We build end-of-line packing cells for food, feed and building-material plants, and stack their cartons, sacks and layers on pallets.
We want a four-axis palletizing robot arm to fit into these cells; the control cabinet and the safety fence are ours.

1. Carry 300 kg, gripper included, out to 2,950 mm from the axis on which the arm slews.
2. At 2,200 mm from that axis, work with the tool flange from 400 to 1,900 mm above the floor. Slew at least 140° to each side.
3. Make 300 cycles an hour, 16 hours a day: lift 400 mm, swing 90°, lower 400 mm, return empty, with 2 s for gripping.
4. Keep the flange within 0.5° of level everywhere, and repeat a position within ±0.5 mm.
5. Tool face to ISO 9409-1-160-6-M10. At the gripper we need air through an 8 mm hose, 24 V at 1 A and four signal lines.
6. Supply is 400 V three-phase; the motors may total 31.5 kW.
7. IP54, for dusty indoor halls.
8. If the control fails while slewing at full speed with full load, the arm must be caught mechanically.
9. Stand on a concrete floor within 1,250 x 1,250 mm. Weigh no more than 3,000 kg, and be movable by a fork truck with tines of 150 x 60 mm.
10. We expect to take 200 a year, at no more than €30,000 each without the cabinet.
11. The maker is a general machine works with sheet-metal, welding, turning, gear-cutting, grinding and milling shops (largest table 1,250 mm square). It buys in forgings, extrusions, mouldings, castings of all kinds, heat treatment and drive components.

## Design

**What the load asks of the shoulder**

300 kg is 2,943 N. I put the slewing axis J1 355 mm behind the shoulder and the tool axis 265 mm ahead of the wrist, so the two arms must span 2,330 mm. A lower arm of 1,120 mm and a forearm of 1,250 mm, opened to 160°, span 2,334 mm: the reach is 2,954 mm.

The obvious layout has a motor at each joint. Its shoulder drive would carry the payload on 2.6 m, 7.6 kN m, plus an elbow drive of about 170 kg. It would also need a fifth motor to keep the load level. Instead I put both arm drives on the shoulder axis, facing each other. J2 turns the lower arm; J3 turns a crank, which works the forearm's tail through a push rod. Two more parallelograms, joined by a bell crank at the elbow, hold the wrist level. At full reach the payload then asks 2,943 N x 1.12 m x sin 79° = 3.2 kN m of J2 and 2,943 x 1.25 x cos 9° = 3.6 kN m of J3.

With the iron included, I estimate at most 9,150 N m for J2 and 4,750 N m for J3. An 11 kW, 70 N m motor through 190:1 gives 70 x 190 x 0.8 = 10,600 N m up to its rated 1,500 rpm, which is 47°/s at the arm. The reducer is rated 7,800 N m at the 10.5 rpm I need, as a mean over the cycle. J2 passes that only with full load beyond 58° forward; I estimate 5,400 N m for a usual cycle. A spring cylinder across J2 would remove the excess, but the price aim decides against it. J3 gets the same drive, so both share one type of motor, reducer and adapter. Two 29 kg plates at the crank's rear end take about 550 N m off J3.

**Dead centres**

The push rod would reach its dead centre with the arms at 187°. At 160° its lever is still 550 x sin 27° = 250 mm, so the payload puts 14.5 kN on it; with the arm's weight I estimate 23 kN. Buffers end the angle between the arms one degree outside 70° to 160°.

The levelling link is the weaker spot. The payload turns the wrist with 2,943 x 0.265 = 780 N m. With the forearm level the link's lever is 304 mm; at 25° up it would be 565 x sin 7.5° = 74 mm, the payload alone would pull 10.6 kN, and I estimate that the flange would sag by 0.7°. J3's range therefore ends at 20° up, where the lever is 565 x sin 12.5° = 122 mm and the pull 6.4 kN. One degree further, a heel under the crank meets a buffer on J1's input housing. A steeper horn would lengthen that lever but stand taller. I keep it low, make the bell crank's arms 46 mm thick, rib the horn and tie the wrist's ears together with a wall.

**Slewing with cables through the middle**

Air, signals and power must pass J1, so I take a hollow cycloidal reducer with its own main bearings and run the cables through a 98 mm bore. A pinion straight on the centre gear would bring the motor's flange within 68 mm of the axis, over the cable tube's flange of 73 mm radius. An idler moves the motor out to 340 mm. With 17, 61 and 88 teeth the whole ratio is 188. The free bundle, which hangs from a gland at the top of the cable tube, is 420 mm long and twists 160°, or 380° a metre, so the power cables are stripped to fine-stranded cores there.

The payload's inertia about J1 is 300 x 2.95² = 2,600 kg m²; with the arm I estimate 5,000. Reaching 53°/s in half a second asks 9.3 kN m, against a peak of 12.

At that speed the arm holds about 2,150 J. A steel block under the turntable meets one of two polyurethane pads at 161°, on a post let into the base. I estimate 215 kN, and allow 285. At the allowance the block's neck sees about 355 MPa, which is past the yield of plain C45. The pads are renewed after such a stop, and the block is inspected. Block and post are therefore of quenched and tempered 42CrMo4, which yields at 550 MPa or more in these sizes.

For J4, a load 1,200 x 1,000 mm has 300 x (1.2² + 1.0²) / 12 = 61 kg m². Reaching 149°/s in half a second asks 320 N m; the 2 kW motor through 120:1 gives 610.

**Iron, and a forearm longer than the table**

At 200 a year patterns pay, and welded boxes would need stress relief and more hours. Aluminium would save mass that the 3,000 kg limit does not ask for. The price aim therefore settles on ductile iron, sand-cast as boxes round cores: 16 mm walls in the lower arm, 14 in the forearm's sides, 20 in the base. The plain grade yields at 250 MPa. With the forearm 25° up, an emergency stop of J2 would bring the wrist casting to 245, by estimate; at 20° the levelling link pulls two fifths less, but not all of that stress comes from the link. The wrist alone is therefore of EN-GJS-500-7, which yields at 300 or more in these sections. Seats are milled, the rest is painted. Opposite bearing seats are cut in two set-ups, located by the same small reamed holes.

A one-piece forearm would be about 1,920 mm long, more than even the diagonal of the largest table, 1,768 mm. I make its tail a second casting, held by two dowels and seven M20. At 135 kN each they clamp with 945 kN. I estimate that the joint stays shut to 22,000 N m one way and 14,900 the other, against a peak of 12,900. The screws bear on 60 mm sleeves, which give them 100 mm of grip, so that settling costs little force.

The passive pivots run on tapered roller bearings behind lip seals, with grease nipples in their caps: 80 mm bore at the elbow, 65 at the wrist, 50 on the push rod, 40 on the links. Shims set their preload. Pins and trunnions are turned from 42CrMo4, the gears are hobbed and case-hardened, and covers are laser-cut sheet. Motors, reducers, bearings, seals, clamps and sockets are bought.

**Building and serving it**

The base is closed underneath while it lies on its back, then stood up for the post and the J1 reducer. Turntable, gears and input housing follow. Crank and lower arm are joined on the bench and lowered between the cheeks; the shoulder reducers go in from outside. Then come forearm, bell crank, push rod, wrist and levelling links. The harness is drawn in last, with three hand holes open, whose covers each carry one of its clamps. Either shoulder motor comes off without opening the arm, but its brake goes with it, so the arm must be propped first. An adjustable strut must come with the robot, to tie the lower arm or the crank to the turntable; it has to bear J2's 9,150 N m, and the castings need bosses for it. This need is missed so far: the strut, and places for its bosses that stay clear of cheeks and links, have still to be worked out. The model has neither, and its release waits for them. The connector plate at the rear has enough loop to stand 250 mm off.

**Check against the brief**

- 300 kg at 2,950 mm: reach met, 2,954 mm. Carrying full load there cycle after cycle: to be tested, as J2's reducer keeps to its rating only as a mean over the cycle, and not while it holds full load far out. The mean of such a cycle has to be worked out first; above 7,800 N m, J2 needs the spring or a larger reducer.
- Flange heights at 2,200 mm: met, about 110 to 2,080 mm. Slewing: met, 160° each way.
- 300 cycles an hour: to be tested. Two swings of 2.2 s, four strokes of 0.8 s and 2 s of gripping make 9.6 s of the 12 allowed. Life at 16 hours a day: to be tested; the castings' fatigue has still to be calculated.
- Level within 0.5°: to be tested. By estimate the sag keeps within it: it goes with the inverse square of the levelling link's lever, so the 0.7° at 25° up becomes 0.7 x (74 / 122)² = 0.26° at 20°, where J3's range ends. The 0.24° left is 0.5 mm at that lever, so the linkage's bore distances need tolerances, which the model lacks.
- ±0.5 mm: to be tested.
- Tool face: met, with six M10 on 160 mm, two 10 mm dowel holes and a 100 mm bore. Air, 24 V at 1.5 A and four signals: met at the wrist's front; from there the gripper's own hose and lead must follow J4's turn. The model has neither, so this stays open until the buyer agrees to supply them or I add them.
- 400 V and 31.5 kW: met (7.5 + 11 + 11 + 2).
- IP54: to be tested. The base's electrical room is shut by gaskets and a gland.
- Caught when slewing: to be tested, with the block's neck and the post as the doubts. The post's pressure on its iron slot must be checked by sum beforehand.
- Footprint: met, 1,081 x 1,110 mm without the mating plugs. Hold on the concrete: not shown; the loads on the eight anchors, also from J1's stop, are still to be determined. Mass: met, 2,550 kg. Tines: met, by tunnels of 165 x 70 mm.
- €30,000: not costed; castings, drives and hours must be priced before release. Iron castings, the common shoulder drive and the missing spring serve it.

One more weak spot remains. The turntable's rear rim and the wrist's motor pad rely on chills in the mould, so I want the first castings sectioned.

design.py (build123d, millimetres) builds the pieces and their assembly, and ends with product, the parts list, where each made piece names the folder of its shop programs. Its other words: bodies: what moves as one, the first standing still; joins: how the copies of a body hold; joints: a tree, each at 0 in the pose drawn; loops: pins that close a linkage; couples: gears, screws, belts and cables; order: each copy with the way it comes from, and how far; show: about six seconds of the product at work; stands: false if it is held, hung or bolted down; mounted: what a wall, door or bench holds; carries: the load of its use; yearly: how many are made in a year; spec: the ratings, loads, sizes and flows of such a product; drives: what moves each axis; tools: tool points with their payload; unit: two parts of one bought reducer or screw; harnesses: wires and cables with their ends, holds and runs, cut to length; tolerances: datums, sizes and fits that matter, by piece. Part 1 of 4:

FILE: design.py
"""Four-axis parallel-link palletizing robot: 2950 mm reach, 300 kg payload. +x is forward, +y the robot's left."""

import math
from collections import defaultdict, namedtuple
from contextlib import contextmanager
from functools import cache

from build123d import *


# ---------------------------------------------------------------- Axes and links
J2_X, J2_Z = 355, 830
ARM_LENGTH, FOREARM_LENGTH, J4_X = 1120, 1250, 265
CRANK_LENGTH, CRANK_ANGLE = 550, 7  # the forearm's tail has the same
HORN_LENGTH, HORN_ANGLE = 565, 32.5  # the bell crank's front arm has the same
ANCHOR_LENGTH, ANCHOR_ANGLE = 500, 162.5  # the bell crank's rear arm has the same
LEAN = 8.5
J1_RANGE, J2_RANGE, J3_RANGE, J4_RANGE = 160, (-40, 85), (-20, 60), 360  # J2 forward and J3 downward count positive

# ---------------------------------------------------------------- General
DRAFT, LEAD_IN, EDGE_BREAK = 1, 1, 0.5
RUN_OUT_W, RUN_OUT = 3, 0.4  # relief groove where a ground seat ends at a shoulder: wide, deep
PLAY, SHAFT_PLAY = 0.04, 0.02  # off spigots that slip into an H7 bore; off ground shafts that carry clamped bearings (g6)
CAP_PLAY = 0.16  # off the spigots of the bearing caps, which only press on the outer rings
PRESS, TIGHT, SEAL_PRESS = 0.02, 0.01, 0.2  # off bearing bores (N7); on journals (k5); on a lip seal's rim (DIN 3760)
Thread = namedtuple("Thread", "pitch pilot clear head key seat")
METRIC = {3: Thread(0.5, 2.5, 3.4, 5.5, 2.5, 6.5), 4: Thread(0.7, 3.3, 4.5, 7, 3, 8), 6: Thread(1, 5, 6.6, 10, 5, 11),
          8: Thread(1.25, 6.8, 9, 13, 6, 15), 10: Thread(1.5, 8.5, 11, 16, 8, 18), 12: Thread(1.75, 10.2, 13.5, 18, 10, 20),
          16: Thread(2, 14, 17.5, 24, 14, 26), 20: Thread(2.5, 17.5, 22, 30, 17, 33)}  # ISO 261, 273 and 4762
HOLD_D = 8.5  # reamed holes for the fitted bolts that hold a casting on the machine's table and locate it alike from both sides
ZERO_D, CLOCK_D, CLOCK_DEPTH = 8, 12, 18  # H7 holes for the pin that masters an axis, and for the dowel that clocks a link on its reducer
SLOT_RUN = 2  # a pilot or a first dowel locates a piece; the dowel that clocks it stands in a slot toward that, so much longer than wide

# ---------------------------------------------------------------- Pivots
# Tapered roller bearing (bore, outer, width); the widest shoulder on its cone and the narrowest on its cup that clear the cage;
# lip seal (sleeve, seat, width); hub, fork slot and ear face from the middle; depth of the bearing under that face; cap.
Pivot = namedtuple("Pivot", "name code bore outer width abut rest sleeve seal_d seal hub slot face sunk cap plate boss rise screw pcd")
ELBOW = Pivot("Elbow", 32016, 80, 125, 29, 90, 116, 100, 120, 8, 130, 136, 188, 8, 196, 15, 140, 12, 10, 168)
WRIST = Pivot("Wrist", 32013, 65, 100, 23, 73, 92, 80, 95, 8, 102, 108, 155, 8, 154, 14, 108, 11, 8, 131)
ROD = Pivot("Rod", 32010, 50, 80, 20, 57, 73, 60, 75, 8, 26, 32, 80, 12, 116, 12, 78, 10, 6, 98)
LINK = Pivot("Link", 32008, 40, 68, 19, 46, 61, 50, 62, 5, None, None, 28, 8, 100, 10, 66, 4, 6, 84)
CAP_RECESS, NIPPLE_Z = 8, 5  # above the cap's seat
LIP, LIP_GAP, HUB_SEAL = 5, 3, (100, 125, 12)  # the lip that an ear's seal is pressed against, and its gap to the sleeve; the bell crank's seal
CAGE_ROOM, COLLAR, CLAW = {ELBOW: 6, LINK: 4}, 4, (2.5, 4)  # free beside a cage; ring under a locknut; recess for a puller behind a cone
LOCKNUT = {50: (70, 11), 40: (58, 9)}  # DIN 981 KM10 and KM8: across, thick
NUT_PITCH = 1.5
SHIM = 0.5  # between cap and cup; picked from 0.1 to 1 at assembly to set each pivot's preload
# The bell crank's cones stand 13.0 to 13.7 apart, by the bearings' tolerances. The gap is measured on the bench, and a pack of 0.4 to 1.2 beside the hub's spacer
# leaves 0.03 to 0.05 of it open: that is the preload, and the trunnion's screw clamps through spacer and pack, not through the rollers
HUB_SHIM = 0.5
Trunnion = namedtuple("Trunnion", "seat floor screw grip")
TRUNNION = {ELBOW: Trunnion(55, 30, 20, 40), WRIST: Trunnion(40, 22, 16, 40)}
TRUNNION_HEAD = 10
LINK_Y, LINK_GAP, PIN_BOSS = 216, 3, 73  # middle plane of the upper levelling link; gap to, and length of, the bosses that hold both links' pins
PIN_FLANGE, PIN_FLANGE_T, PIN_SUNK, PIN_PCD = 72, 10, 7, 57

# ---------------------------------------------------------------- Base
BASE_X, BASE_Y, BASE_CORNER = 510, 555, 160
FOOT_H, FOOT_X, FOOT_Y, BASE_FLANGE = 18, 185, 255, 42
SKIRT_LOW, SKIRT_HIGH, SKIRT_Z, SKIRT_FLAT = (490, 640), (380, 542), 285, 471  # half axes of the oval skirt; its flat side at the top
NECK_R, NECK_Z, BASE_H, BASE_WALL = 285, 305, 352, 20
NOTCH_Y, NOTCH_Z = 125, 165
FORK_Y, FORK_Z, FORK_W, FORK_H = 377, 220, 165, 70  # fork-lift tunnels
BOX_X, BOX_Y, BOX_Z = -535, 280, 290  # connector box at the rear
PANEL_W, PANEL_H, PANEL_Z, PANEL_RIM, SHEET = 500, 220, 155, 25, 3.04
HATCH_L, HATCH_W, HATCH_RIM = 540, 540, 25  # opening in the base's floor
POT_Z, POT_FLOOR = 228, 20  # closed pot under the J1 reducer
ANCHORS = [(350, 500), (462, 385)]
STOP_R, STOP_L, STOP_W, STOP_H = 333, 82, 92, 44
# J1 brings 2150 J from full speed. That crushes a pad (180 cm3, G 10 to 20 MPa) by 27 to 35 of the 46 over its screw, with 285 kN at most, and the pad is renewed.
STOP_KEY, STOP_KEY_X, STOP_SCREW_Y, STOP_WALL, STOP_ROOF = (52, 160, 36), -17, 60, 22, 33  # the key, one piece with the block, is let into a pocket of the turntable
POST_L, POST_W, POST_H, POST_SUNK, POST_SCREWS = 88, 36, 46, 50, (-26, 26)  # the post for the J1 pads stands in a slot of the base
STOP_PAD, PAD_PLATE, PAD_BEVEL = (POST_L, 44, 60), 4, 30
STOP_FLANK = 179 - J1_RANGE  # the block narrows toward the axis, so that its flanks meet the pads flat
BUTTRESS = [(-262, -125, 10), (-262, 125, 10), (-371, 42, 10), (-371, -42, 10)]  # x, y; round that slot
BUTTRESS_ROOM = [(-318, 50, 11), (-294, 72, 14)]  # cored from below on both sides

# ---------------------------------------------------------------- Reducers: case flange, spigot, output and their screws
J1_CASE, J1_CASE_T, J1_SPIGOT, J1_PCD, J1_BODY, J1_BOTTOM = 570, 33, 520, 545, 490, 255
J1_OUTPUT, J1_FACE, J1_PILOT, J1_OUT_PCD = 440, 390, 200, 270
J1_SLEEVE, J1_SLEEVE_BORE, J1_SLEEVE_FLANGE, J1_SLEEVE_PCD = 136, 118, 180, 160
J2_CASE, J2_CASE_T, J2_SPIGOT, J2_PCD, J2_BODY, J2_OUTPUT, J2_PILOT = 395, 24, 340, 368, 320, 250, 220
BODY_GAP = 6  # between a shoulder reducer's body and the cored part of its cheek
J2_OUTER_PCD, J2_INNER_PCD, J2_INNER_ANGLES = 184, 108, (45, 75, 165, 195, 285, 315)
J4_CASE, J4_CASE_T, J4_SPIGOT, J4_PCD, J4_OUTPUT, J4_PILOT = 220, 43, 160, 200, 164, 100
J1_RATIO, J2_RATIO, J4_RATIO = 37.34, 190, 55
CORD, PILOT_H = 3, 5  # O-ring cord; height of the outputs' pilots
O_RINGS = {"J1 case O ring": 522, "J1 output O ring": 304, "Shoulder O ring": 340, "J4 O ring": 170, "Large flange O ring": 125, "Small flange O ring": 116}

# ---------------------------------------------------------------- Input gears of J1 and J4
MODULE, PINION_TEETH, IDLER_TEETH, CENTRE_TEETH, BACKLASH = 3, 17, 61, 88, 0.12
GEAR_Z, GEAR_W, GEAR_ANGLE = 445, 30, 215
J4_MODULE, J4_PINION_TEETH, J4_GEAR_TEETH, J4_GEAR_Z, J4_GEAR_W, J4_INPUT, J4_INPUT_PCD = 1.5, 21, 46, -126, 14, 20, 42
IDLER_BEARING, IDLER_SEAT, IDLER_PRESS, IDLER_FLOAT = (30, 62, 16), 40, 0.06, 0.5  # 6206: pressed onto the shaft, they slide into H7 seats; the upper one floats
IDLER_RELIEF = (52, 2)  # under each seat, so that only the outer ring bears
# RNA 4905 on the J1 pinion's hardened tail, 40 below the mesh: of a start's 2.5 kN it leaves the motor's shaft 0.7 kN and 48 N m.
PINION_BEARING, PINION_SUNK, NEEDLE_PLAY = (30, 42, 17), 14, 0.04
TUBE_D, TUBE_BORE, TUBE_FLANGE, TUBE_FLANGE_T, TUBE_PCD, TUBE_END, TUBE_PLAY, TUBE_SEAL = 110, 98, 146, 8, 130, 232, 0.1, (110, 130, 12)

# ---------------------------------------------------------------- Motors
Motor = namedtuple("Motor", "name frame flange spigot pcd screw shaft reach key length stator rotor")
J1_MOTOR = Motor("J1", 180, 20, 114.3, 200, 12, 35, 79, (10, 8, 50), 380, 150, 90)
J2_MOTOR = Motor("Shoulder", 180, 20, 114.3, 200, 12, 42, 110, (12, 8, 70), 400, 150, 90)
J4_MOTOR = Motor("J4", 130, 14, 110, 145, 8, 22, 35, (6, 6, 20), 190, 108, 62)
MOTOR_SPIGOT_H, COWL, COWL_FROM, COWL_TO = 4, 214, 145, 442
TERMINAL_BOX, BOX_SPAN, BOX_LID = (140, 190), {J1_MOTOR: (165, 365), J2_MOTOR: (COWL_FROM, 405)}, 14  # wide, out to; from, to
SEAM, END_SHIELD = 1, 36
J1_MOTOR_Z, J2_MOTOR_Y, J2_MOTOR_TURN = 612, 480, 52.5
NECK_D, NECK_BORE, MOTOR_PLATE, ADAPTER_T, ADAPTER_NECK, ADAPTER_BORE, ADAPTER_SPIGOT = 98, 66, 22, 24, 126, 80, 330

# ---------------------------------------------------------------- Turntable
# An outline is a row of circles (x, z, radius) that it runs round anticlockwise like a belt; a negative radius is a hollow.
TABLE_R, TABLE_Z, TABLE_FLARE, DECK_Z, TRAY_Z = 420, 403, 0.445, 492, 430
CHEEK_IN, CHEEK_OUT, BARREL_R = 225, 362, 205
TABLE_SIDE = [(-460, TABLE_Z + 20, 20), (350, TABLE_Z + 20, 20), (J2_X, J2_Z, BARREL_R), (125, 730, 60), (-22, DECK_Z + 30, -30), (-460, DECK_Z - 20, 20)]
TABLE_WELL = [(-30, TRAY_Z + 14, 14), (330, TRAY_Z + 14, 14), (460, 710, 14), (-30, 710, 14)]
TABLE_TRAY = [(-130, 0, 255), (-70, -295, 40), (-70, 295, 40)]  # x, y
TABLE_GAP = [(-62, 608, 40), (62, 608, 40), (CHEEK_IN - 20, 660, 20), (CHEEK_IN - 20, 1100, 20), (20 - CHEEK_IN, 1100, 20), (20 - CHEEK_IN, 660, 20)]  # y, z
CHEEK_WINDOWS = [[(80, 476, 15), (150, 476, 15), (211, 625, 20), (178, 650, 20)], [(262, 475, 15), (280, 477, 15), (354, 580, 18), (300, 585, 13)]]
WINDOW_EDGE = 5
CHEEK_POCKET = [(97, 700, 7), (128, 770, 10), (104, 752, 9)]
CHEEK_ROOM, CHEEK_WALL, WINDOW_WALL = [(18, 438, 10), (276, 438, 10), (376, 532, 10), (497, 755, 10), (190, 870, 10), (98, 742, 10)], 46, 16
DECK_POCKETS = [[(-205, -298, 10), (-250, -274, 20)], [(-345, 182, 12), (-205, 298, 10), (-250, 274, 20)]]  # x, y; under the deck
TABLE_TOP = 1027  # flats on cheeks and anchor that it lies on to be machined
WEB_WINDOW = (102, 505, 88, 50)  # y, z, wide, high
CASE_RADII, CASE_WALL, CASE_FLOOR, CASE_Z, HOUSING_T = (184, 129, 75), 24, 425, 495, 20  # gear case round centre gear, idler and pinion
CRANK_BUFFER, CRANK_BUFFER_TILT = (-238, 552.5), 11  # the crank meets it 1 degree past J3's upper limit, before the levelling links' dead centre
SLING_BOSS, SLING_R, SLING_Z = (-240, 302), 58, (440, 520)
DECK_CORNER_X, DECK_CORNER = -110, 19  # from here back the deck narrows by this angle, and the sling bosses stand out of it
FRONT_LUG = [(440, 610, 10), (564, 644, 10), (612, 715, 10), (480, 715, 10)]
LUG_POCKET = [(492, 646, 12), (560, 660, 8), (580, 696, 8), (516, 696, 8)]
FRONT_BUFFER, BUFFER_Y, BUFFER_H = (582, 725), -260, 22

# ---------------------------------------------------------------- Lower arm: z runs from the shoulder to the elbow
ARM_SIDE = [(0, 0, 187), (-217, 880, 400), (48, 1135, 78), (0, ARM_LENGTH, 106), (-232, 900, -200), (-133, 256, -100)]
ARM_ROOM = [(152, 110, 14), (152, 640, 14), (58, 880, 14), (-1, 890, 14), (-1, 110, 14)]
ARM_FEED_PAD, ARM_FEED_W = [(-22, 90, 5), (15, 195, 5), (-22, 195, 5)], 58  # inside, from the fold buffer's rib to the side wall, where its riser stands
ARM_SLOT = [(-160, 955, 30), (50, 885, -40), (222, 625, 30), (260, 1270, 30), (-160, 1270, 30)]
ARM_MOUTH = [(-220, -220, 20), (220, -220, 20), (220, 50, 20), (0, 215, 20), (-220, 280, 20)]
ARM_HALF, ARM_TAPER, ARM_WALL, ARM_FACE, FOOT_R = 214, 0.028, 16, 221, 181
ARM_EARS = (-112, 140)  # inner faces of the foot
HUB_FACE, DISH_D = 192, 310  # the left ear is dished for the reducer
ARM_STOPS, ARM_STOP_Y = [[(73, 203, 7), (91, 196, 7), (91, 240, 7), (73, 240, 7)], [(-18, 215, 7), (42, 211, 7), (36, 236, 7), (-18, 244, 7)]], -300
ARM_STOP_WEB = [(30, 216, 6), (80, 205, 6), (80, 231, 6), (30, 231, 6)]  # it props the front stop against the rear one
# Two buffers on the arm's back end the angle between the arms 1 degree past its range: a horn on the crank meets one, the push rod's upper eye the other
ARM_ANGLES, ARM_BACK, FOLD_BUFFER, FOLD_RIB = (70, 160), -33, (-58, 300), (80, 180)  # the rib under the first: high, half wide
J2_ZERO, J3_ZERO = (8, -265, 249), (50, 98)  # with the arm upright and the forearm level, pins pass from here into the cheek and the forearm
J3_LUG_Y, GAUGE_SCREWS, FOOT_LUG = -170, [(28, 228), (4, 220)], (168, -39)
CRANK_BEARING, RETAINER_D, RETAINER_T, RETAINER_SUNK, RETAINER_PCD = (240, 300, 28), 338, 6.35, 33, 320  # 61848

# ---------------------------------------------------------------- Crank (-x runs to its pin) and push rod
CRANK_SIDE = [(0, 0, 136), (-1010, -5, 40), (-1010, -60, 40), (-760, -335, -300)]
CRANK_WEB, CRANK_RECESS = (-77, -37), 214
CRANK_HEEL = [(-661, -94.8, 8), (-590, -98.5, 8), (-590, -20, 8), (-700, -20, 8)]  # under the web; its flat meets the buffer on the J1 input housing
CLEVIS_SIDE = [(-CRANK_LENGTH, 0, 66), (-CRANK_LENGTH - 36, -88, 22), (-CRANK_LENGTH + 120, -42, 22)]  # its root runs into the web ahead of the slot
CLEVIS_SLOT = [(-CRANK_LENGTH, 0, 74), (-CRANK_LENGTH + 85, -32, 12), (-CRANK_LENGTH + 85, 80, 12), (-CRANK_LENGTH - 85, 80, 12), (-CRANK_LENGTH - 85, -56, 12)]
WEIGHT_SIDE = [(-865, 30, 15), (-1045, 30, 15), (-1065, -35, 15), (-1005, -150, 15), (-925, -150, 15)]
WEIGHT_T, WEIGHT_BOLTS = 101.6, [(-925, -10), (-1005, -55)]
ROD_SIDE = [(0, 0, 64), (222, 340, -300), (222, ARM_LENGTH - 340, -300), (0, ARM_LENGTH, 64), (90, ARM_LENGTH - 355, 330), (90, 355, 330)]
ROD_POCKETS = [[(-78, 125, 36), (-142, 262, 43)], [(-159, 408, 45), (-159, ARM_LENGTH - 408, 45)], [(-142, ARM_LENGTH - 262, 43), (-78, ARM_LENGTH - 125, 36)]]
ROD_HALF, ROD_BOSS = 23, 104

# ---------------------------------------------------------------- Forearm: x runs from the elbow to the wrist
# The tail is a casting of its own, screwed on at TAIL_X: the whole forearm is longer than the largest table
# Seven M20, each tightened to 135 to 185 kN, keep the joint shut to 22000 N m, and to 14900 the other way; the load puts 4300 on it, and J3's peak 12900.
# Their heads bear on sleeves of tempered steel, and these with 390 MPa on a milled, bare face. Over the 100 of grip, settling takes 3% of the force.
TAIL_X, TAIL_FLANGE, TAIL_SLEEVE, TAIL_DOWELS = -140, 40, (22, 34, 60), [(-80, 133), (80, 133)]  # sleeve: bore, outer, long
TAIL_DOWEL_HOLES = {"Forearm": 16, "Forearm tail": 16.02}  # the dowels are driven into the one and slide into the other
TAIL_SCREWS = [(y, z) for z, row in ((166, (-36, 0, 36)), (134, (-18, 18)), (98, (-18, 18))) for y in row]  # a driver passes over or between the fork's ears
TAIL_SEAT_X, TAIL_SEAT_HALF, TAIL_SEAT_R = TAIL_X - TAIL_FLANGE, 54, 9.5
FOREARM_SIDE = [(0, 0, 128), (242, -17, -110), (1090, -218, -200), (FOREARM_LENGTH, 0, 66), (135, -262, 500), (-160, 170, 20), (-160, 80, 20)]
FOREARM_ROOM = [(0, 0, 110), (242, -17, -126), (1125, 17, 24), (1125, 43, 24), (135, -262, 484), (-84, 166, 15)]
FOREARM_MOUTH = [(-190, 5, 12), (-190, -190, 12), (190, -190, 12), (190, -18, 12)]
FOREARM_PAD = [(0, 0, 100), (160, 40, -50), (160, 157, 35), (125, 192, 25), (-40, 140, 40)]
PAD_SCREWS = [(128, 198), (80, 170)]
FOREARM_HALF, FOREARM_TAPER, FOREARM_WALL, MOUTH_HALF, NOSE_SLOT = 122, 0.018, 14, 70, 54
NOSE_THROAT, NOSE_BLEND = (-18, 52), 22  # the cables' way out; under and over it, floor and roof tie the nose's ears together
BELLY_PADS, BELLY_PAD, BELLY_ANGLE = [(465, 65), (725, 30), (985, -4)], (155, 90, 10), 7.5
TAIL_TOP, TAIL_UNDER = (-110, 178.5, 20), (-110, 90, 20)
TAIL_ROOM = [*[(TAIL_SEAT_X - TAIL_SEAT_R, s * TAIL_SEAT_HALF, TAIL_SEAT_R) for s in (-1, 1)], (-290, 355, -300), (-420, 22, 30), (-420, -22, 30), (-290, -355, -300)]  # x, y
TAIL_HALF, TAIL_FLARE = 77, 220
HAND_COVER, HAND_HOLE, HAND_SCREWS, HAND_CLAMP_X, PILLAR = (130, 130), (90, 80), (110, 110), 22, 25

# ---------------------------------------------------------------- Levelling linkage
LINK_EYE, LINK_DEPTH, LINK_HALF, LINK_POCKET = 54, 66, 20, 40
LOWER_LINK_BEND = 7.5  # its halves rise by this angle, to pass over the left cheek when the arm lies on its front buffer
BELL_HUB, BELL_HUB_R, BELL_ARMS, BELL_EYE, BELL_SHOULDER_D = (208, 300), 108, (250, 296), 50, 112  # hub and thickness

# ---------------------------------------------------------------- Wrist: from its pivot
WRIST_HALF, WRIST_WALL, WRIST_UNDER, WRIST_FLOOR, WRIST_FRONT, WRIST_BACK = 152, 18, -127, -100, 462, 128
WRIST_SIDE = [(0, 0, 81), (140, WRIST_UNDER + 20, 20), (490, WRIST_UNDER + 12, 12), (490, -54, 12), (205, 55, -100)]
WRIST_PLAN = [(-100, -WRIST_HALF + 30, 30), (WRIST_FRONT - 150, -WRIST_HALF + 150, 150), (WRIST_FRONT - 90, WRIST_HALF - 90, 90), (-100, WRIST_HALF - 30, 30)]  # x, y
WRIST_EDGE, BROW_EDGE = 6, 5
TIE_X, TIE_TOP, TIE_EDGE, TIE_BLEND = (70, 114), -62, 10, 24  # the tray's rear wall ties the ears together against the thrust of their tapered rollers
J4_BOSS_R, J4_SEAT, J4_GEAR_ROOM, J4_MOTOR_Z = 113, -143, 38, -52
HORN_Y, HORN_R = 112, 60
HORN_POCKETS = [[(412, 252, 7), (384, 220, 7), (420, 182, 7), (437, 243, 7)], [(468, 238, 7), (405, 10, 7), (418, 10, 7), (483, 240, 7)],
                [(150, 60, 9), (205, -10, 9), (360, -10, 9), (404, 142, 9), (310, 182, 9)]]
HORN_WINDOW = [(205, 48, 12), (240, 12, 12), (290, 12, 12), (335, 112, 12)]
# The levelling link pulls beside the horn, so two ribs on its left face run from the pin's boss past the window into the wall
HORN_RIBS, HORN_RIB_Y = [(130, 66, 24), (330, 106, -22), (360, -70, 36)], 175
HORN_LUG, HORN_LUG_ANGLE, HORN_LUG_Y = (318, 243), 131, 96  # nothing meets the pad on this lug within the ranges
HORN_GUSSET, GUSSET_FALL = [(-20, -44, 5), (10, -132, 5), (36, -100, 5), (22, -44, 5)], 0.21  # from the lug's face; it runs down to the horn's front rib
FLANGE_D, FLANGE_NECK, FLANGE_T, FLANGE_LIP, FLANGE_SCREW_PCD = 200, 180, 32, 12, 130
J4_ZERO, GAUGE_Z, NECK_HOLES = 290, -97, (50, 110, 230, 290)  # at this angle a gauge in the wrist's side pins the flange's neck
TOOL_PCD, TOOL_BORE = 160, 100  # ISO 9409-1-160-6-M10, with a second dowel hole

# ---------------------------------------------------------------- Cables and what holds them
POWER_D, SIGNAL_D, BUNDLE, CONDUIT, CONDUIT_D = {"J1": 13, "J2": 14, "J3": 14, "J4": 8}, 5, 24, 20, 27
CLAMPS, CLAMP_FOOT = {"Main clamp": BUNDLE, "Conduit clamp": CONDUIT_D, "Power cable clamp": POWER_D["J2"], "Small clamp": POWER_D["J1"], "Encoder cable clamp": SIGNAL_D}, 16
GLAND_R, GLAND_DEPTH, GLAND_RIM, JACKET_END = 36, 14, 3, 15  # the servo cables' jackets end so far under the gland
GLAND_ANGLES = {"J1 power": -88, "J1 encoder": -118, "J2 power": 30, "J2 encoder": 60, "J3 power": -30, "J3 encoder": -60}
BRIDGE, BRIDGE_T, BRIDGE_X, BRIDGE_Z, BRIDGE_SCREWS = (60, 630), 7.94, 160, 565, [(142, -20), (142, 20)]  # its ends reach into the cheeks' rear windows
CONDUIT_CLAMP_X, WINDOW_CLAMP_X, WINDOW_CLAMP_Y = 168, {"power": 178, "encoder": 155}, 300
J1_CLAMPS, J1_CLAMP_Z, J1_CLAMP_TURN = {"power": (-57, -122), "encoder": (-70, -101)}, 585, 235
EARTH_BAR, EARTH_PITCH = (164, 16, 12), 18
EARTH_WAYS = ("J1", "J2", "J3", "J4", "lower arm", "forearm", "socket")  # from the bottom up, a screw to each wire

X, Y, Z = Vector(1, 0, 0), Vector(0, 1, 0), Vector(0, 0, 1)
ON_FLOOR = (Align.CENTER, Align.CENTER, Align.MIN)
SIDES = (-1, 1)  # right, left


def polar(radius, angle):
    return radius * math.cos(math.radians(angle)), radius * math.sin(math.radians(angle))


def xz(point, y=0):
    return Vector(point[0], y, point[1])


TAIL_PIN, HORN_PIN, REAR_PIN = polar(CRANK_LENGTH, 180 - CRANK_ANGLE), polar(HORN_LENGTH, HORN_ANGLE), polar(ANCHOR_LENGTH, ANCHOR_ANGLE)
ANCHOR_PIN = (J2_X + REAR_PIN[0], J2_Z + REAR_PIN[1])
ANCHOR_ARM = [(*ANCHOR_PIN, BELL_EYE - 4), (130, 720, 40), (270, 930, 50)]
IDLER_AT = polar(MODULE * (CENTRE_TEETH + IDLER_TEETH) / 2, GEAR_ANGLE)
PINION_AT = polar(MODULE * (CENTRE_TEETH + 2 * IDLER_TEETH + PINION_TEETH) / 2, GEAR_ANGLE)
GEAR_CASE = [(0, 0, CASE_RADII[0]), (*IDLER_AT, CASE_RADII[1]), (*PINION_AT, CASE_RADII[2]), (*IDLER_AT, CASE_RADII[1])]
INNER_BOSS = (LINK_Y - LINK.face - LINK_GAP - PIN_BOSS, LINK_Y - LINK.face - LINK_GAP)  # on the horn
OUTER_BOSS = (LINK_Y + LINK.face + LINK_GAP, LINK_Y + LINK.face + LINK_GAP + PIN_BOSS)  # on bell crank and turntable
LOWER_LINK_Y = OUTER_BOSS[1] + LINK_GAP + LINK.face
J4_MOTOR_X = J4_X + J4_MODULE * (J4_PINION_TEETH + J4_GEAR_TEETH) / 2
OUTPUT_Y = HUB_FACE - PILOT_H
# The arms' earth screws, inside the foot and the nose; the wire leaves along x
EARTH_SEATS = {"lower arm": Plane((0, ARM_EARS[1], 122), x_dir=-X, z_dir=-Y), "forearm": Plane((FOREARM_LENGTH - NOSE_SLOT, 0, 63), x_dir=-Z, z_dir=X)}


# ================================================================ Sketches and features
def outline(circles, inset=0):
    """The face inside a belt of lines and arcs round the circles."""
    rings = [(Vector(x, y), r - inset) for x, y, r in circles]
    spans = []
    for (a, ra), (b, rb) in zip(rings, rings[1:] + rings[:1]):
        way = (b - a).normalized().rotate(Axis.Z, math.degrees(math.asin((ra - rb) / (b - a).length)))
        spans.append((a + way.cross(Z) * ra, b + way.cross(Z) * rb, way))
    with BuildSketch() as sketch:
        with BuildLine():
            for (start, end, way), following in zip(spans, spans[1:] + spans[:1]):
                Line(start, end)
                TangentArc(end, following[0], tangent=way)
        make_face()
    face = sketch.face()
    return face if face.normal_at().Z > 0 else -face


def oblong(width, height, radius, x=0, y=0):
    return [(x + u * (width / 2 - radius), y + v * (height / 2 - radius), radius) for u, v in ((-1, -1), (1, -1), (1, 1), (-1, 1))]


def corners(size, at=(0, 0)):
    return [(at[0] + u * size[0] / 2, at[1] + v * size[1] / 2) for u in SIDES for v in SIDES]


def on(at, out):
    """The plane at a point, with its normal out of the metal."""
    return Plane(at, x_dir=Y if abs(out.X) > 1e-6 else X, z_dir=out)


def prism(plane, circles, height, edge=0, draft=DRAFT, fall=(0, 0), inset=0):
    """An outline drawn up from a plane with draft; its top has rounded edges, and falls by so much a mm in x and y."""
    with BuildPart() as body:
        extrude(outline(circles, inset), amount=height + 40 * any(fall), taper=draft)
        top = Plane((0, 0, height), z_dir=(*fall, 1))
        if any(fall):
            split(bisect_by=top, keep=Keep.BOTTOM)
        if edge:
            fillet(body.faces().filter_by(top).sort_by(Axis.Z)[-1].edges(), edge)
    return body.part.moved(plane.location)


def relief(circles, y0, y1, edge=0, **form):
    """A side outline drawn from y0 to y1, narrowing toward y1."""
    body = prism(Plane.XZ.offset(-y0), circles, abs(y1 - y0), edge, **form)
    return body if y1 < y0 else body.mirror(Plane.XZ.offset(-y0))


def slab(circles, y0, y1, edge=0, parting=None, **form):
    """A side outline drawn both ways from the mould's parting."""
    middle = (y0 + y1) / 2 if parting is None else parting
    with BuildPart() as body:
        add([relief(circles, middle, y, edge, **form) for y in (y0, y1)])
    return body.part


def boss(at, out, diameter, height, draft=DRAFT, stock=0):
    """A round boss whose face lies at a point; stock is left on that face for machining."""
    plane = on(Vector(at) + out * stock, -out)
    if not draft:
        return Solid.make_cylinder(diameter / 2, height + stock, plane)
    slope = math.tan(math.radians(draft))
    return Solid.make_cone(diameter / 2 - stock * slope, diameter / 2 + height * slope, height + stock, plane)


def turned(profile):
    """A profile of (diameter, z) revolved about z."""
    with BuildPart() as body:
        with BuildSketch(Plane.XZ):
            with BuildLine():
                Polyline([(d / 2, z) for d, z in profile], close=True)
            make_face()
        revolve(axis=Axis.Z)
    return body.part


def ring_profile(bore, outer, length, edge=0.5):
    return [(bore + 2 * edge, 0), (outer - 2 * edge, 0), (outer, edge), (outer, length - edge), (outer - 2 * edge, length),
            (bore + 2 * edge, length), (bore, length - edge), (bore, edge)]


def circle(at, out, pcd, count, start=0):
    """Points on a pitch circle: so many at even steps, or at the angles listed."""
    angles = count if isinstance(count, tuple) else [start + 360 * k / count for k in range(count)]
    return [on(at, out).from_local_coords(polar(pcd / 2, a)) for a in angles]


def moved(points, by):
    return [Vector(p) + by for p in points]


Holes = namedtuple("Holes", "name at out d depth through thread thread_depth seat seat_depth reamed pitch", defaults=(False, 0, 0, 0, 0, False, 0))
Bore = namedtuple("Bore", "name at out d depth through", defaults=(False,))
Groove = namedtuple("Groove", "name at out bore")
DowelSlot = namedtuple("DowelSlot", "name at out along d depth")


def tapped(name, at, out, size, depth, through=False):
    return Holes(name, at, out, METRIC[size].pilot, depth if through else depth + 3 * METRIC[size].pitch, through, size, depth, pitch=METRIC[size].pitch)


def ports(name, at, out, depth):
    return Holes(name, at, out, 9, depth, True, 10, depth, pitch=1)


def clear(name, at, out, size, depth, sunk=0):
    return Holes(name, at, out, METRIC[size].clear, depth, True, seat=METRIC[size].seat if sunk else 0, seat_depth=sunk)


def dowelled(name, at, out, d, depth, through=False):
    return Holes(name, at, out, d, depth, through, reamed=True)


def drilled(name, at, out, d, depth):
    return Holes(name, at, out, d, depth, True)


def face_groove(bore, z, down):
    """A face groove for an O-ring, squeezed by a fifth."""
    return turned([(bore - 1, z), (bore + 2 * CORD + 1, z), (bore + 2 * CORD + 1, z - down * 0.8 * CORD), (bore - 1, z - down * 0.8 * CORD)])


def dowel_slot(d, depth):
    """A slot along x that a dowel slips into."""
    with BuildPart() as slot:
        for mouth, length, taper in ((0, depth, 0), (EDGE_BREAK, EDGE_BREAK, 45)):
            with BuildSketch():
                SlotCenterToCenter(SLOT_RUN, d + PLAY + 2 * mouth)
            extrude(amount=-length, taper=taper)
    return slot.part


def flange_ring(motor):
    return "Small flange O ring" if motor is J4_MOTOR else "Large flange O ring"


def machine(*features):
    """Cuts bores and slots, each with its lead-in, grooves and rows of holes into the part that is being built."""
    holes = []
    for f in features:
        if isinstance(f, Bore):
            mouth, end = f.d + 2 * LEAD_IN, -f.depth - f.through
            add(turned([(0, 0), (mouth, 0), (f.d, -LEAD_IN), (f.d, end), (0, end)]).moved(on(f.at, f.out).location), mode=Mode.SUBTRACT, clean=False)
            continue
        if isinstance(f, Groove):
            add(face_groove(f.bore, 0, 1).moved(on(f.at, f.out).location), mode=Mode.SUBTRACT)
            continue
        if isinstance(f, DowelSlot):
            holes.append(dowel_slot(f.d, f.depth).moved(Plane(f.at, x_dir=f.along, z_dir=f.out).location))
            continue
        profile, z = [(0, 0)], 0
        for d, depth in ((f.seat, f.seat_depth), (f.thread, f.thread_depth), (f.d, f.depth)):
            if d and -depth < z:
                profile, z = profile + [(d, z), (d, -depth)], -depth
        hole = turned(profile + [(0, z)])
        holes += [hole.moved(on(p, f.out).location) for p in f.at]
    if holes:
        add(holes, mode=Mode.SUBTRACT)


def is_cored(feature):
    return isinstance(feature, Bore) and (feature.through or feature.depth > 12)


def cored(features, stock):
    """What the cores leave of the large bores."""
    return [boss(f.at, f.out, f.d - 2 * stock, f.depth + (stock + 1 if f.through else -stock), 0, PIN_SUNK + 2 * stock) for f in features if stock and is_cored(f)]


def casting(skin, rooms, features):
    with BuildPart() as part:
        add(skin)
        for room in rooms:
            add(room, mode=Mode.SUBTRACT)
        machine(*features)
    return part.part


def cap_screws(pivot, at, out):
    return tapped("cap screws", circle(at, out, pivot.pcd, 6, 30), out, pivot.screw, 2 * pivot.screw + 4)


def ear_features(p, centre):
    """Stepped bores for bearing and seal, and the cap screws, in the two ears of a fork."""
    lip = p.slot + LIP
    step = lip + p.seal + 1
    return [f for s in SIDES for f in (
        Bore("bearing seat", xz(centre, s * p.face), Y * s, p.outer - PRESS, p.face - step),
        Bore("seal step", xz(centre, s * step), Y * s, p.seal_d, step - lip),
        Bore("lip", xz(centre, s * lip), Y * s, p.sleeve + 2 * LIP_GAP, LIP, True),
        cap_screws(p, xz(centre, s * p.face), Y * s))]


def pin_features(centre, y, out):
    """The seat of a levelling link's pin, from the side of its flange."""
    floor = xz(centre, y) - out * PIN_SUNK
    return [Bore("pin flange recess", xz(centre, y), out, PIN_FLANGE, PIN_SUNK), Bore("pin seat", floor, out, LINK.bore, PIN_BOSS - PIN_SUNK, True),
            tapped("pin screws", circle(floor, out, PIN_PCD, 6, 30), out, 6, 16)]


def eye_features(pivot, at, out, length):
    """A housing for a pair of bearings against a shoulder, with the seal behind it."""
    depth = pivot.sunk + 2 * pivot.width
    return [Bore("bearing seat", at, out, pivot.outer - PRESS, depth), Bore("seal seat", at - out * length, -out, pivot.seal_d, length - depth, True),
            cap_screws(pivot, at, out)]


def hold_down(points, y, depth):
    return dowelled("hold-down holes", [xz(p, y) for p in points], Y * math.copysign(1, y), HOLD_D, depth, True)


def earth_screw(body):
    return tapped("earth screw", [EARTH_SEATS[body].origin], EARTH_SEATS[body].z_dir, 6, 12)


def hand_seat(seat):
    """The flat seat round a hand hole; its plane's x runs along the conduit."""
    return prism(seat.offset(-14), oblong(*HAND_COVER, 10), 14, draft=0, inset=-2)


def hand_hole(seat):
    return prism(seat.offset(-32), oblong(*HAND_HOLE, 12), 33, draft=0, inset=1)


def hand_screws(seat):
    return tapped("cover screws", [seat.from_local_coords(p) for p in corners(HAND_SCREWS)], seat.z_dir, 6, 24)


# ================================================================ Base
HATCH_SCREWS = [(x, s * (HATCH_W - HATCH_RIM) / 2)[::turn] for x in (-195, -65, 65, 195) for s in SIDES for turn in SIDES]
PANEL_SCREWS = [(y, s * (PANEL_H - PANEL_RIM) / 2) for y in (-225, -75, 75, 225) for s in SIDES]
PANEL = Plane((BOX_X, 0, PANEL_Z), x_dir=-Y, z_dir=-X)
J1_CASE_SCREWS = circle((0, 0, BASE_H), Z, J1_PCD, 24, 7.5)
BASE_HOLD, BASE_CLAMP_X, EARTH_AT = (486, 310), -290, Vector(-490, 195, PANEL_Z)  # the earth bar faces the panel's opening
EARTH_RIB, EARTH_FIXINGS = Plane(EARTH_AT, x_dir=Z, z_dir=-X), [(s * EARTH_PITCH * (len(EARTH_WAYS) + 1) / 2, 0) for s in SIDES]
POST_SLOT = oblong(POST_L + 32, POST_W + PLAY, 10, -STOP_R - 6)
BASE_DRAIN = Vector(NECK_R + 2, 0, POT_Z + POT_FLOOR + 12)  # reached through the front notch
BASE_FEATURES = [
    Bore("reducer seat", (0, 0, BASE_H), Z, J1_SPIGOT, 25),
    Bore("seal seat", (0, 0, POT_Z + POT_FLOOR), Z, TUBE_SEAL[1], TUBE_SEAL[2]),
    tapped("reducer screws", J1_CASE_SCREWS, Z, 12, 28),
    Holes("anchor holes", [(u * x, v * y, BASE_FLANGE) for x, y in ANCHORS for u in SIDES for v in SIDES], Z, 25, BASE_FLANGE, True, seat=44, seat_depth=1),
    dowelled("floor dowels", [(u * 410, v * 446, BASE_FLANGE) for u in SIDES for v in SIDES], Z, 16, BASE_FLANGE, True),
    drilled("hold-down holes", [(u * BASE_HOLD[0], v * BASE_HOLD[1], BASE_FLANGE) for u in SIDES for v in SIDES], Z, HOLD_D, BASE_FLANGE),
    clear("clamp screw", [(BASE_CLAMP_X, 0, FOOT_H)], -Z, 8, BASE_FLANGE - FOOT_H),
    tapped("earth bar screws", [EARTH_RIB.from_local_coords(p) for p in EARTH_FIXINGS], -X, 6, 14),
    tapped("cover screws", [(x, y, FOOT_H) for x, y in HATCH_SCREWS], -Z, 6, 14),
    tapped("panel screws", [PANEL.from_local_coords(p) for p in PANEL_SCREWS], -X, 6, 14),
    tapped("post screws", [(x - STOP_R, 0, BASE_H - POST_SUNK) for x in POST_SCREWS], Z, 12, 22),
    ports("grease drain", [BASE_DRAIN], X, 37)]


def skirt(wall=0):
    """The oval cone with its two flat sides."""
    with BuildPart() as body:
        for z, (a, b) in ((BASE_FLANGE, SKIRT_LOW), (SKIRT_Z, SKIRT_HIGH)):
            with BuildSketch(Plane.XY.offset(z)):
                Ellipse(b - wall, a - wall, rotation=90)
        loft(ruled=True)
        for s in SIDES:
            split(bisect_by=base_side(s).offset(-wall), keep=Keep.BOTTOM)
        if wall:
            split(bisect_by=Plane.XY.offset(SKIRT_Z - wall), keep=Keep.BOTTOM)
        else:
            fillet(body.edges().filter_by_position(Axis.Z, BASE_FLANGE + 1, SKIRT_Z + 1), 10)
    return body.part


def base_side(s):
    return Plane((0, s * BASE_Y, 0), x_dir=X, z_dir=(0, s * SKIRT_Z, BASE_Y - SKIRT_FLAT))


@cache
def base_skin(stock=0):
    corner = [(BASE_X - 20, BASE_Y - BASE_CORNER, 20), (BASE_X - BASE_CORNER, BASE_Y - 15, 20)]
    plan = [(u * x, v * y, r) for u, v in ((1, 1), (-1, 1), (-1, -1), (1, -1)) for x, y, r in corner[::u * v]]
    parting = Plane.XY.offset(FOOT_H)
    with BuildPart() as foot:
        add(prism(parting, [(BASE_X - 20, FOOT_Y + 20, 20), *corner, (FOOT_X + 20, BASE_Y - 15, 20), (FOOT_X + 20, 430, 20), (400, FOOT_Y + 20, 20)],
                  FOOT_H + stock, draft=3).mirror(parting))
        add(boss((*BASE_HOLD, FOOT_H - 4), Z, 20, FOOT_H + stock, 10), mode=Mode.SUBTRACT)
        mirror(about=Plane.XZ)
        mirror(about=Plane.YZ)
    with BuildPart() as skin:
        add([prism(parting, plan, BASE_FLANGE - FOOT_H, 5, draft=3), foot.part])
        for s in SIDES:
            split(bisect_by=base_side(s), keep=Keep.BOTTOM)
        add(skirt())
        add(turned([(0, SKIRT_Z - 2), (740, SKIRT_Z - 2), (2 * NECK_R + 26, NECK_Z - 6), (2 * NECK_R - 4, NECK_Z + 6), (0, NECK_Z + 6)]))
        add(prism(on((400, 0, NECK_Z + 20), -Z), oblong(400, 2 * NOTCH_Y + 8, 20), NECK_Z + 20 - NOTCH_Z, 10, draft=1.5), mode=Mode.SUBTRACT)
        add(boss((0, 0, BASE_H), Z, 2 * NECK_R, BASE_H - NOTCH_Z + 10, stock=stock))
        add(prism(parting, oblong(290, 2 * BOX_Y, 16, BOX_X + 130), BOX_Z - FOOT_H, 8))
        split(bisect_by=PANEL, keep=Keep.BOTTOM)
        add(prism(Plane.XY.offset(SKIRT_Z - 5), BUTTRESS, BASE_H - SKIRT_Z + 5 + stock))
        add(prism(on((0, 0, BASE_H + stock), -Z), POST_SLOT, POST_SUNK, draft=2 * bool(stock), inset=stock), mode=Mode.SUBTRACT)
    return skin.part


@cache
def base_rooms(stock=0):
    tunnels = [prism(Plane.YZ.offset(-420), oblong(FORK_W, FORK_H, 12, s * FORK_Y, FORK_Z), 840, draft=0) for s in SIDES]
    with BuildPart() as hollow:
        add(skirt(BASE_WALL))
        add(prism(Plane.XY.offset(BASE_FLANGE), oblong(260, 2 * (BOX_Y - BASE_WALL), 14, BOX_X + BASE_WALL + 135), BOX_Z - BASE_FLANGE - BASE_WALL - 8, 8))
        for s in SIDES:
            add(prism(Plane.YZ.offset(-500), oblong(FORK_W + 100, FORK_H + 100, 28, s * (FORK_Y + 34), FORK_Z + 34), 1000, draft=0), mode=Mode.SUBTRACT)
        add(prism(on((420, 0, NECK_Z), -Z), oblong(360, 2 * (NOTCH_Y + BASE_WALL), 30), NECK_Z - NOTCH_Z + BASE_WALL, 20, draft=0), mode=Mode.SUBTRACT)
        add(boss((0, 0, POT_Z), -Z, 2 * NECK_R + 4, 100, 0), mode=Mode.SUBTRACT)
        with Locations([(x, s * 420, BASE_FLANGE) for x in (-120, 120) for s in SIDES]):  # ribs
            Box(16, 320, SKIRT_Z, align=ON_FLOOR, mode=Mode.SUBTRACT)
        add(prism(Plane.XY.offset(BASE_FLANGE), oblong(24, 110, 4, EARTH_AT.X + 12, EARTH_AT.Y + 35), BOX_Z, draft=0), mode=Mode.SUBTRACT)  # rib for the earth bar
        add(prism(Plane.XY.offset(FOOT_H - 1), oblong(HATCH_L, HATCH_W, 60), BASE_FLANGE - FOOT_H + 2, draft=0, inset=HATCH_RIM))
        add(prism(PANEL.offset(-40), oblong(PANEL_W, PANEL_H, 35), 52, draft=0, inset=PANEL_RIM))
        add([prism(Plane.XY.offset(POT_Z), [(x, s * y, r) for x, y, r in BUTTRESS_ROOM], BASE_H - POT_Z - BASE_WALL - 4, 6) for s in SIDES])
        add(boss((0, 0, POT_Z - 1), -Z, TUBE_D + 8, POT_FLOOR + 2, 0))
    with BuildPart() as pot:
        add(boss((0, 0, POT_Z + POT_FLOOR), -Z, J1_BODY + 14, BASE_H - POT_Z - POT_FLOOR - 5))
        fillet(pot.edges().sort_by(Axis.Z)[0], 6)
    return [hollow.part, pot.part, *tunnels, *cored(BASE_FEATURES, stock)]


def make_base():
    return casting(base_skin(), base_rooms(), BASE_FEATURES)


# ================================================================ Turntable
def on_case(along, across, z=CASE_Z):
    return Vector(along, across, z).rotate(Axis.Z, GEAR_ANGLE)


CASE_SCREWS = [on_case(u, s * v) for u, v in ((-162, 59), (-86, 149), (30, 169), (150, 140)) for s in SIDES] + [on_case(282, -101), on_case(235, 118)]
CASE_DOWELS = [on_case(-172, 0), on_case(403, 0)]
J1_OUT_SCREWS = circle((0, 0, CASE_FLOOR), Z, J1_OUT_PCD, 18)
J1_CLOCK_WAY = X.rotate(Axis.Z, 10)
J1_CLOCK = J1_CLOCK_WAY * J1_OUT_PCD / 2 + Z * J1_FACE
STOP_Z = TABLE_Z - 2
STOP_POCKET, STOP_FLOOR = oblong(*STOP_KEY[:2], 10, STOP_R + STOP_KEY_X), STOP_Z + STOP_KEY[2]
REAR_STOP = Location((J2_X, 0, J2_Z), (0, J2_RANGE[0] - 1, 0))  # the lower arm where it meets its rear buffer
REAR_BUFFER = (-25 - BUFFER_H, 234)
REAR_SEAT = Plane(REAR_STOP * on(xz(REAR_BUFFER, BUFFER_Y), X).location)

TURNTABLE_FEATURES = [
    Bore("output pilot", (0, 0, J1_FACE), -Z, J1_PILOT, CASE_FLOOR - J1_FACE, True),
    clear("output screws", moved(J1_OUT_SCREWS, Z * (J1_FACE - CASE_FLOOR)), -Z, 16, CASE_FLOOR - J1_FACE),
    DowelSlot("output dowel", J1_CLOCK, -Z, J1_CLOCK_WAY, CLOCK_D, CLOCK_DEPTH),
    tapped("stop screws", [(STOP_R + STOP_KEY_X, s * STOP_SCREW_Y, STOP_FLOOR) for s in SIDES], -Z, 16, STOP_ROOF, True),
    Bore("idler bearing seat", (*IDLER_AT, CASE_FLOOR), Z, IDLER_BEARING[1], IDLER_BEARING[2]),
    Bore("relief", (*IDLER_AT, CASE_FLOOR - IDLER_BEARING[2]), Z, *IDLER_RELIEF),
    Bore("pinion bearing seat", (*PINION_AT, CASE_FLOOR), Z, PINION_BEARING[1] - PRESS, PINION_SUNK),
    dowelled("J1 zero", [(-STOP_R, 0, TRAY_Z)], Z, ZERO_D, TRAY_Z - TABLE_Z, True),  # its pin drops into the buffer post
    dowelled("J2 zero", [(J2_X + J2_ZERO[0], J2_ZERO[1], TABLE_TOP)], Z, ZERO_D, 14),
    tapped("housing screws", CASE_SCREWS, Z, 8, 20),
    dowelled("housing dowels", CASE_DOWELS, Z, 8, 16),
    tapped("sling eyes", [(SLING_BOSS[0], s * SLING_BOSS[1], SLING_Z[1]) for s in SIDES], Z, 20, 30),
    *[f for s in SIDES for f in (Bore("reducer seat", (J2_X, s * CHEEK_OUT, J2_Z), Y * s, J2_SPIGOT, 34),
                                 tapped("reducer screws", circle((J2_X, s * CHEEK_OUT, J2_Z), Y * s, J2_PCD, 24), Y * s, 12, 28))],
    *pin_features(ANCHOR_PIN, OUTER_BOSS[0], -Y),
    drilled("drain holes", [(x, y, TRAY_Z) for x, y in ((-330, 60), (-190, 230), (275, 130), (275, -130))], Z, HOLD_D, TRAY_Z - TABLE_Z),
    hold_down([(-20, 950), (50, 870)], OUTER_BOSS[1] - 8, PIN_BOSS - 16), hold_down([(538, 674)], BUFFER_Y - 36, 54),
    tapped("buffer studs", [xz(FRONT_BUFFER, BUFFER_Y)], Z, 10, 20),
    tapped("buffer studs", [REAR_SEAT.origin], REAR_SEAT.z_dir, 10, 20)]


@cache
def turntable_skin(stock=0):
    with BuildPart() as cone:
        for rise in (-10, 700):
            with BuildSketch(Plane.XY.offset(TABLE_Z + rise)), Locations((rise * TABLE_FLARE, 0)):
                Circle(TABLE_R + rise * TABLE_FLARE)
        loft(ruled=True)
    with BuildPart() as sling:
        Cylinder(SLING_R, SLING_Z[1] - SLING_Z[0], align=ON_FLOOR)
        fillet(sling.edges().filter_by(GeomType.CIRCLE), 8)
    with BuildPart() as skin:
        add(slab(TABLE_SIDE, 3 - CHEEK_OUT, CHEEK_OUT - 3, 8))
        add([relief(window, s * (CHEEK_OUT - 2), s * (CHEEK_IN - 5), draft=1.5) for window in CHEEK_WINDOWS for s in SIDES], mode=Mode.SUBTRACT)
        fillet([e for side in skin.faces().filter_by(Plane.XZ) for rim in side.inner_wires() for e in rim.edges()], WINDOW_EDGE)
        add(cone.part, mode=Mode.INTERSECT)
        for s in SIDES:
            split(bisect_by=Plane((DECK_CORNER_X, s * (CHEEK_OUT - 3), 0), z_dir=(Y * s).rotate(Axis.Z, s * DECK_CORNER)), keep=Keep.BOTTOM)
            add(boss((J2_X, s * CHEEK_OUT, J2_Z), Y * s, J2_CASE - 2, 20, stock=stock))
            add(sling.part.moved(Pos(SLING_BOSS[0], s * SLING_BOSS[1], SLING_Z[0])))
            add(relief(CHEEK_POCKET, s * CHEEK_OUT, s * (CHEEK_OUT - 25), 4, draft=3), mode=Mode.SUBTRACT)
        add(boss((0, 0, J1_FACE), -Z, J1_CASE, 30, 0, stock))
        add(prism(Plane.XY.offset(DECK_Z + 1), GEAR_CASE, 40, draft=0, inset=-5), mode=Mode.SUBTRACT)
        add(prism(Plane.XY.offset(TRAY_Z), GEAR_CASE, CASE_Z - TRAY_Z + stock, draft=0))
        add(relief(FRONT_LUG, 1 - CHEEK_IN, BUFFER_Y - 36, 4, draft=0))
        add(relief([(REAR_BUFFER[0] - 8, 170, 8), (REAR_BUFFER[0] - 8, 266, 8), (-85, 266, 8), (-160, 96, 8)], BUFFER_Y + 27, BUFFER_Y - 27, 4, draft=0).moved(REAR_STOP))
        add(slab(ANCHOR_ARM, OUTER_BOSS[0] + 8, OUTER_BOSS[1] - 8, 8))
        add([boss(xz(ANCHOR_PIN, y), Y * s, 2 * BELL_EYE, PIN_BOSS / 2, stock=stock) for s, y in zip(SIDES, OUTER_BOSS)])
        split(bisect_by=Plane.XY.offset(TABLE_TOP), keep=Keep.BOTTOM)
    return skin.part


@cache
def turntable_rooms(stock=0):
    with BuildPart() as well:
        add(slab(TABLE_WELL, -CHEEK_IN, CHEEK_IN, 10, draft=0))
        add(prism(on((0, 0, 540), -Z), TABLE_TRAY, 540 - TRAY_Z, 10, draft=0))
        add(prism(Plane.XY.offset(TABLE_Z), GEAR_CASE, CASE_Z - TABLE_Z + stock, draft=0), mode=Mode.SUBTRACT)
        add(prism(Plane.XY.offset(STOP_Z), STOP_POCKET, STOP_KEY[2] + STOP_ROOF, 6, draft=0, inset=-STOP_WALL), mode=Mode.SUBTRACT)
    with BuildPart() as pockets:  # between the ribs of the cheeks, and under the deck
        with BuildSketch(Plane.XZ.offset(1 - CHEEK_IN)):
            add(outline(CHEEK_ROOM))
            add([outline(window, -WINDOW_WALL) for window in CHEEK_WINDOWS], mode=Mode.SUBTRACT)
            with Locations((J2_X, J2_Z)):
                Circle(BARREL_R - 16, mode=Mode.SUBTRACT)
        extrude(amount=CHEEK_IN + CHEEK_WALL - CHEEK_OUT)
        mirror(about=Plane.XZ)
        add([prism(Plane.XY.offset(TABLE_Z), pocket, SLING_Z[1] - TABLE_Z - 44, 6) for pocket in DECK_POCKETS])
    y, z, width, height = WEB_WINDOW
    return [well.part, pockets.part, relief(LUG_POCKET, 2 - CHEEK_IN, -CHEEK_IN - 20, 4),
            prism(Plane.XY.offset(STOP_Z), STOP_POCKET, STOP_KEY[2] - stock, draft=0, inset=stock),
            prism(Plane.YZ.offset(0), TABLE_GAP, 640, draft=0), boss((J2_X, CHEEK_IN, J2_Z), Y, 2 * BARREL_R + 8, 2 * CHEEK_IN, 0),
            *[prism(Plane.YZ.offset(340), oblong(width, height, 10, s * y, z), 110, draft=0) for s in SIDES],
            prism(Plane.XY.offset(CASE_FLOOR + stock), GEAR_CASE, CASE_Z - CASE_FLOOR + 2, draft=0, inset=CASE_WALL), *cored(TURNTABLE_FEATURES, stock),
            boss((J2_X, CHEEK_OUT, J2_Z), Y, J2_BODY + 2 * BODY_GAP, 2 * CHEEK_OUT, 0)]


def make_turntable():
    return casting(turntable_skin(), turntable_rooms(), TURNTABLE_FEATURES)


# ================================================================ Lower arm
def output_screws(y, out):
    """The two rings of screws on a shoulder reducer's output, by size."""
    return {12: circle((0, y, 0), out, J2_OUTER_PCD, 24), 16: circle((0, y, 0), out, J2_INNER_PCD, J2_INNER_ANGLES)}


def output_features(s):
    return [Bore("output pilot", (0, s * HUB_FACE, 0), Y * s, J2_PILOT, PILOT_H),
            DowelSlot("output dowel", (J2_INNER_PCD / 2, s * OUTPUT_Y, 0), Y * s, X, CLOCK_D, CLOCK_DEPTH),
            *[clear("output screws", at, Y * -s, size, OUTPUT_Y - ARM_EARS[1], 18) for size, at in output_screws(s * ARM_EARS[1], Y * -s).items()]]


RETAINER_Y = RETAINER_SUNK - ARM_FACE
FOOT_BRACKET_SCREWS = (-14, 14)
ARM_HAND_HOLE = Plane((ARM_BACK - 3, -25, 800), x_dir=-Z, z_dir=-X)
CRANK_PARTING = sum(CRANK_WEB) / 2
STRETCHED_EYE = polar(CRANK_LENGTH, 90 + ARM_ANGLES[1] + 1 - CRANK_ANGLE)  # from the elbow
STRETCH_BUFFER = (round(STRETCHED_EYE[0] + ROD_SIDE[0][2] + BUFFER_H), round(STRETCHED_EYE[1]) + ARM_LENGTH)
ARM_BUFFERS = [xz(FOLD_BUFFER, CRANK_PARTING), xz(STRETCH_BUFFER)]
ARM_HOLD = [(10, z) for z in (330, 575, 820)]
LOWER_ARM_FEATURES = [
    *output_features(1), *ear_features(ELBOW, (0, ARM_LENGTH)),
    Bore("retainer recess", (0, -ARM_FACE, 0), -Y, RETAINER_D + 2, RETAINER_SUNK),
    Bore("crank bearing seat", (0, RETAINER_Y, 0), -Y, CRANK_BEARING[1] - PRESS, CRANK_BEARING[2]),
    tapped("retainer screws", circle((0, RETAINER_Y, 0), -Y, RETAINER_PCD, 8), -Y, 6, 14),
    tapped("bracket screws", [(0, ARM_EARS[1], z) for z in FOOT_BRACKET_SCREWS], -Y, 10, 26),
    hand_screws(ARM_HAND_HOLE), earth_screw("lower arm"), tapped("buffer studs", ARM_BUFFERS, -X, 10, 20),
    dowelled("J2 zero", [J2_ZERO], Z, ZERO_D, 45, True), tapped("gauge screws", [(x, ARM_STOP_Y, z) for x, z in GAUGE_SCREWS], -Y, 8, 12),
    tapped("guard screws", [(J3_ZERO[0] + s * 15, J3_LUG_Y, ARM_LENGTH + J3_ZERO[1] - s * 8) for s in SIDES], -Y, 4, 8),
    dowelled("J3 zero", [(J3_ZERO[0], J3_LUG_Y, ARM_LENGTH + J3_ZERO[1])], -Y, ZERO_D, -J3_LUG_Y - ELBOW.slot, True),
    *[hold_down(ARM_HOLD, s * ARM_HALF, 45) for s in SIDES]]


@cache
def lower_arm_skin(stock=0):
    with BuildPart() as skin:
        add(slab(ARM_SIDE, -ARM_HALF, ARM_HALF, 16, fall=(0, ARM_TAPER)))
        for s in SIDES:
            add(boss((0, s * ARM_FACE, 0), Y * s, 2 * FOOT_R, 30, stock=stock))
            add(boss((0, s * ELBOW.face, ARM_LENGTH), Y * s, ELBOW.cap + 2, 22, stock=stock))
        add([relief(stop, -195, ARM_STOP_Y, 4) for stop in ARM_STOPS])
        add(relief(ARM_STOP_WEB, -195, ARM_STOP_Y + 12, 3))
        add(hand_seat(ARM_HAND_HOLE))
        add(slab(oblong(40, FOLD_RIB[0], 5, FOLD_BUFFER[0] + 20, FOLD_BUFFER[1]), -FOLD_RIB[1], FOLD_RIB[1], 4, draft=0))
        x, z = STRETCH_BUFFER
        add(slab([(x + 5, z - 34, 5), (ARM_BACK + 10, z - 34, 5), (ARM_BACK + 10, z + 34, 5), (x + 5, z + 34, 5)], -12, 12, 4, draft=0))
        add(prism(Plane.XY.offset(z - 11), [(x + 7, -32, 5), (ARM_BACK + 10, -175, 5), (ARM_BACK + 10, 175, 5), (x + 7, 32, 5)], 22, draft=0))
        add(boss(xz(STRETCH_BUFFER), -X, 72, 18, 0))
        add(relief([(20, 1205, 8), (85, 1195, 8), (62, 1226, 8), (36, 1228, 8)], -ELBOW.slot, J3_LUG_Y, 4))  # lug for J3's pin
    return skin.part


@cache
def lower_arm_rooms(stock=0):
    feed_pad = prism(Plane.XY.offset(FOLD_BUFFER[1] - FOLD_RIB[0] / 2), ARM_FEED_PAD, ARM_FEED_W, draft=0)
    return [slab(ARM_ROOM, ARM_WALL - ARM_HALF, ARM_HALF - ARM_WALL, 10, draft=0, fall=(0, ARM_TAPER)) - boss((0, 250, 0), Y, 380, 500, 0) - feed_pad,
            slab(ARM_MOUTH, *ARM_EARS, 14, draft=0) - relief(oblong(20, 26, 5, *FOOT_LUG), ARM_EARS[1] + 2, ARM_EARS[1] - 8, 3),
            slab(oblong(170, 160, 14, 75, 180), ARM_EARS[0] + 6, ARM_EARS[1] - 6, 10, draft=0),
            slab(ARM_SLOT, -ELBOW.slot, ELBOW.slot, 26, draft=0), slab(oblong(130, 150, 20, 85, 875), -95, 45, 16, draft=0), hand_hole(ARM_HAND_HOLE),
            boss((0, HUB_FACE, 0), -Y, DISH_D, ARM_FACE - HUB_FACE + stock + 1, 5), boss((0, -ARM_FACE, 0), -Y, 284, ARM_FACE + ARM_EARS[0] + 1, 0), *cored(LOWER_ARM_FEATURES, stock)]


def make_lower_arm():
    return casting(lower_arm_skin(), lower_arm_rooms(), LOWER_ARM_FEATURES)


# ================================================================ Crank and push rod
WEIGHT_FACES = (CRANK_WEB[0] - 3, CRANK_WEB[1] + 3)
CRANK_SHOULDER = RETAINER_Y + CRANK_BEARING[2] + 1  # the reducers, not this shoulder, set the crank's place
CRANK_FEATURES = [*output_features(-1), *ear_features(ROD, (-CRANK_LENGTH, 0)),
                  clear("counterweight bolts", [xz(p, WEIGHT_FACES[1]) for p in WEIGHT_BOLTS], Y, 20, WEIGHT_FACES[1] - WEIGHT_FACES[0]),
                  hold_down([(-230, 70), (-230, -70), (-420, 0), (-740, 15)], CRANK_WEB[0], CRANK_WEB[1] - CRANK_WEB[0])]
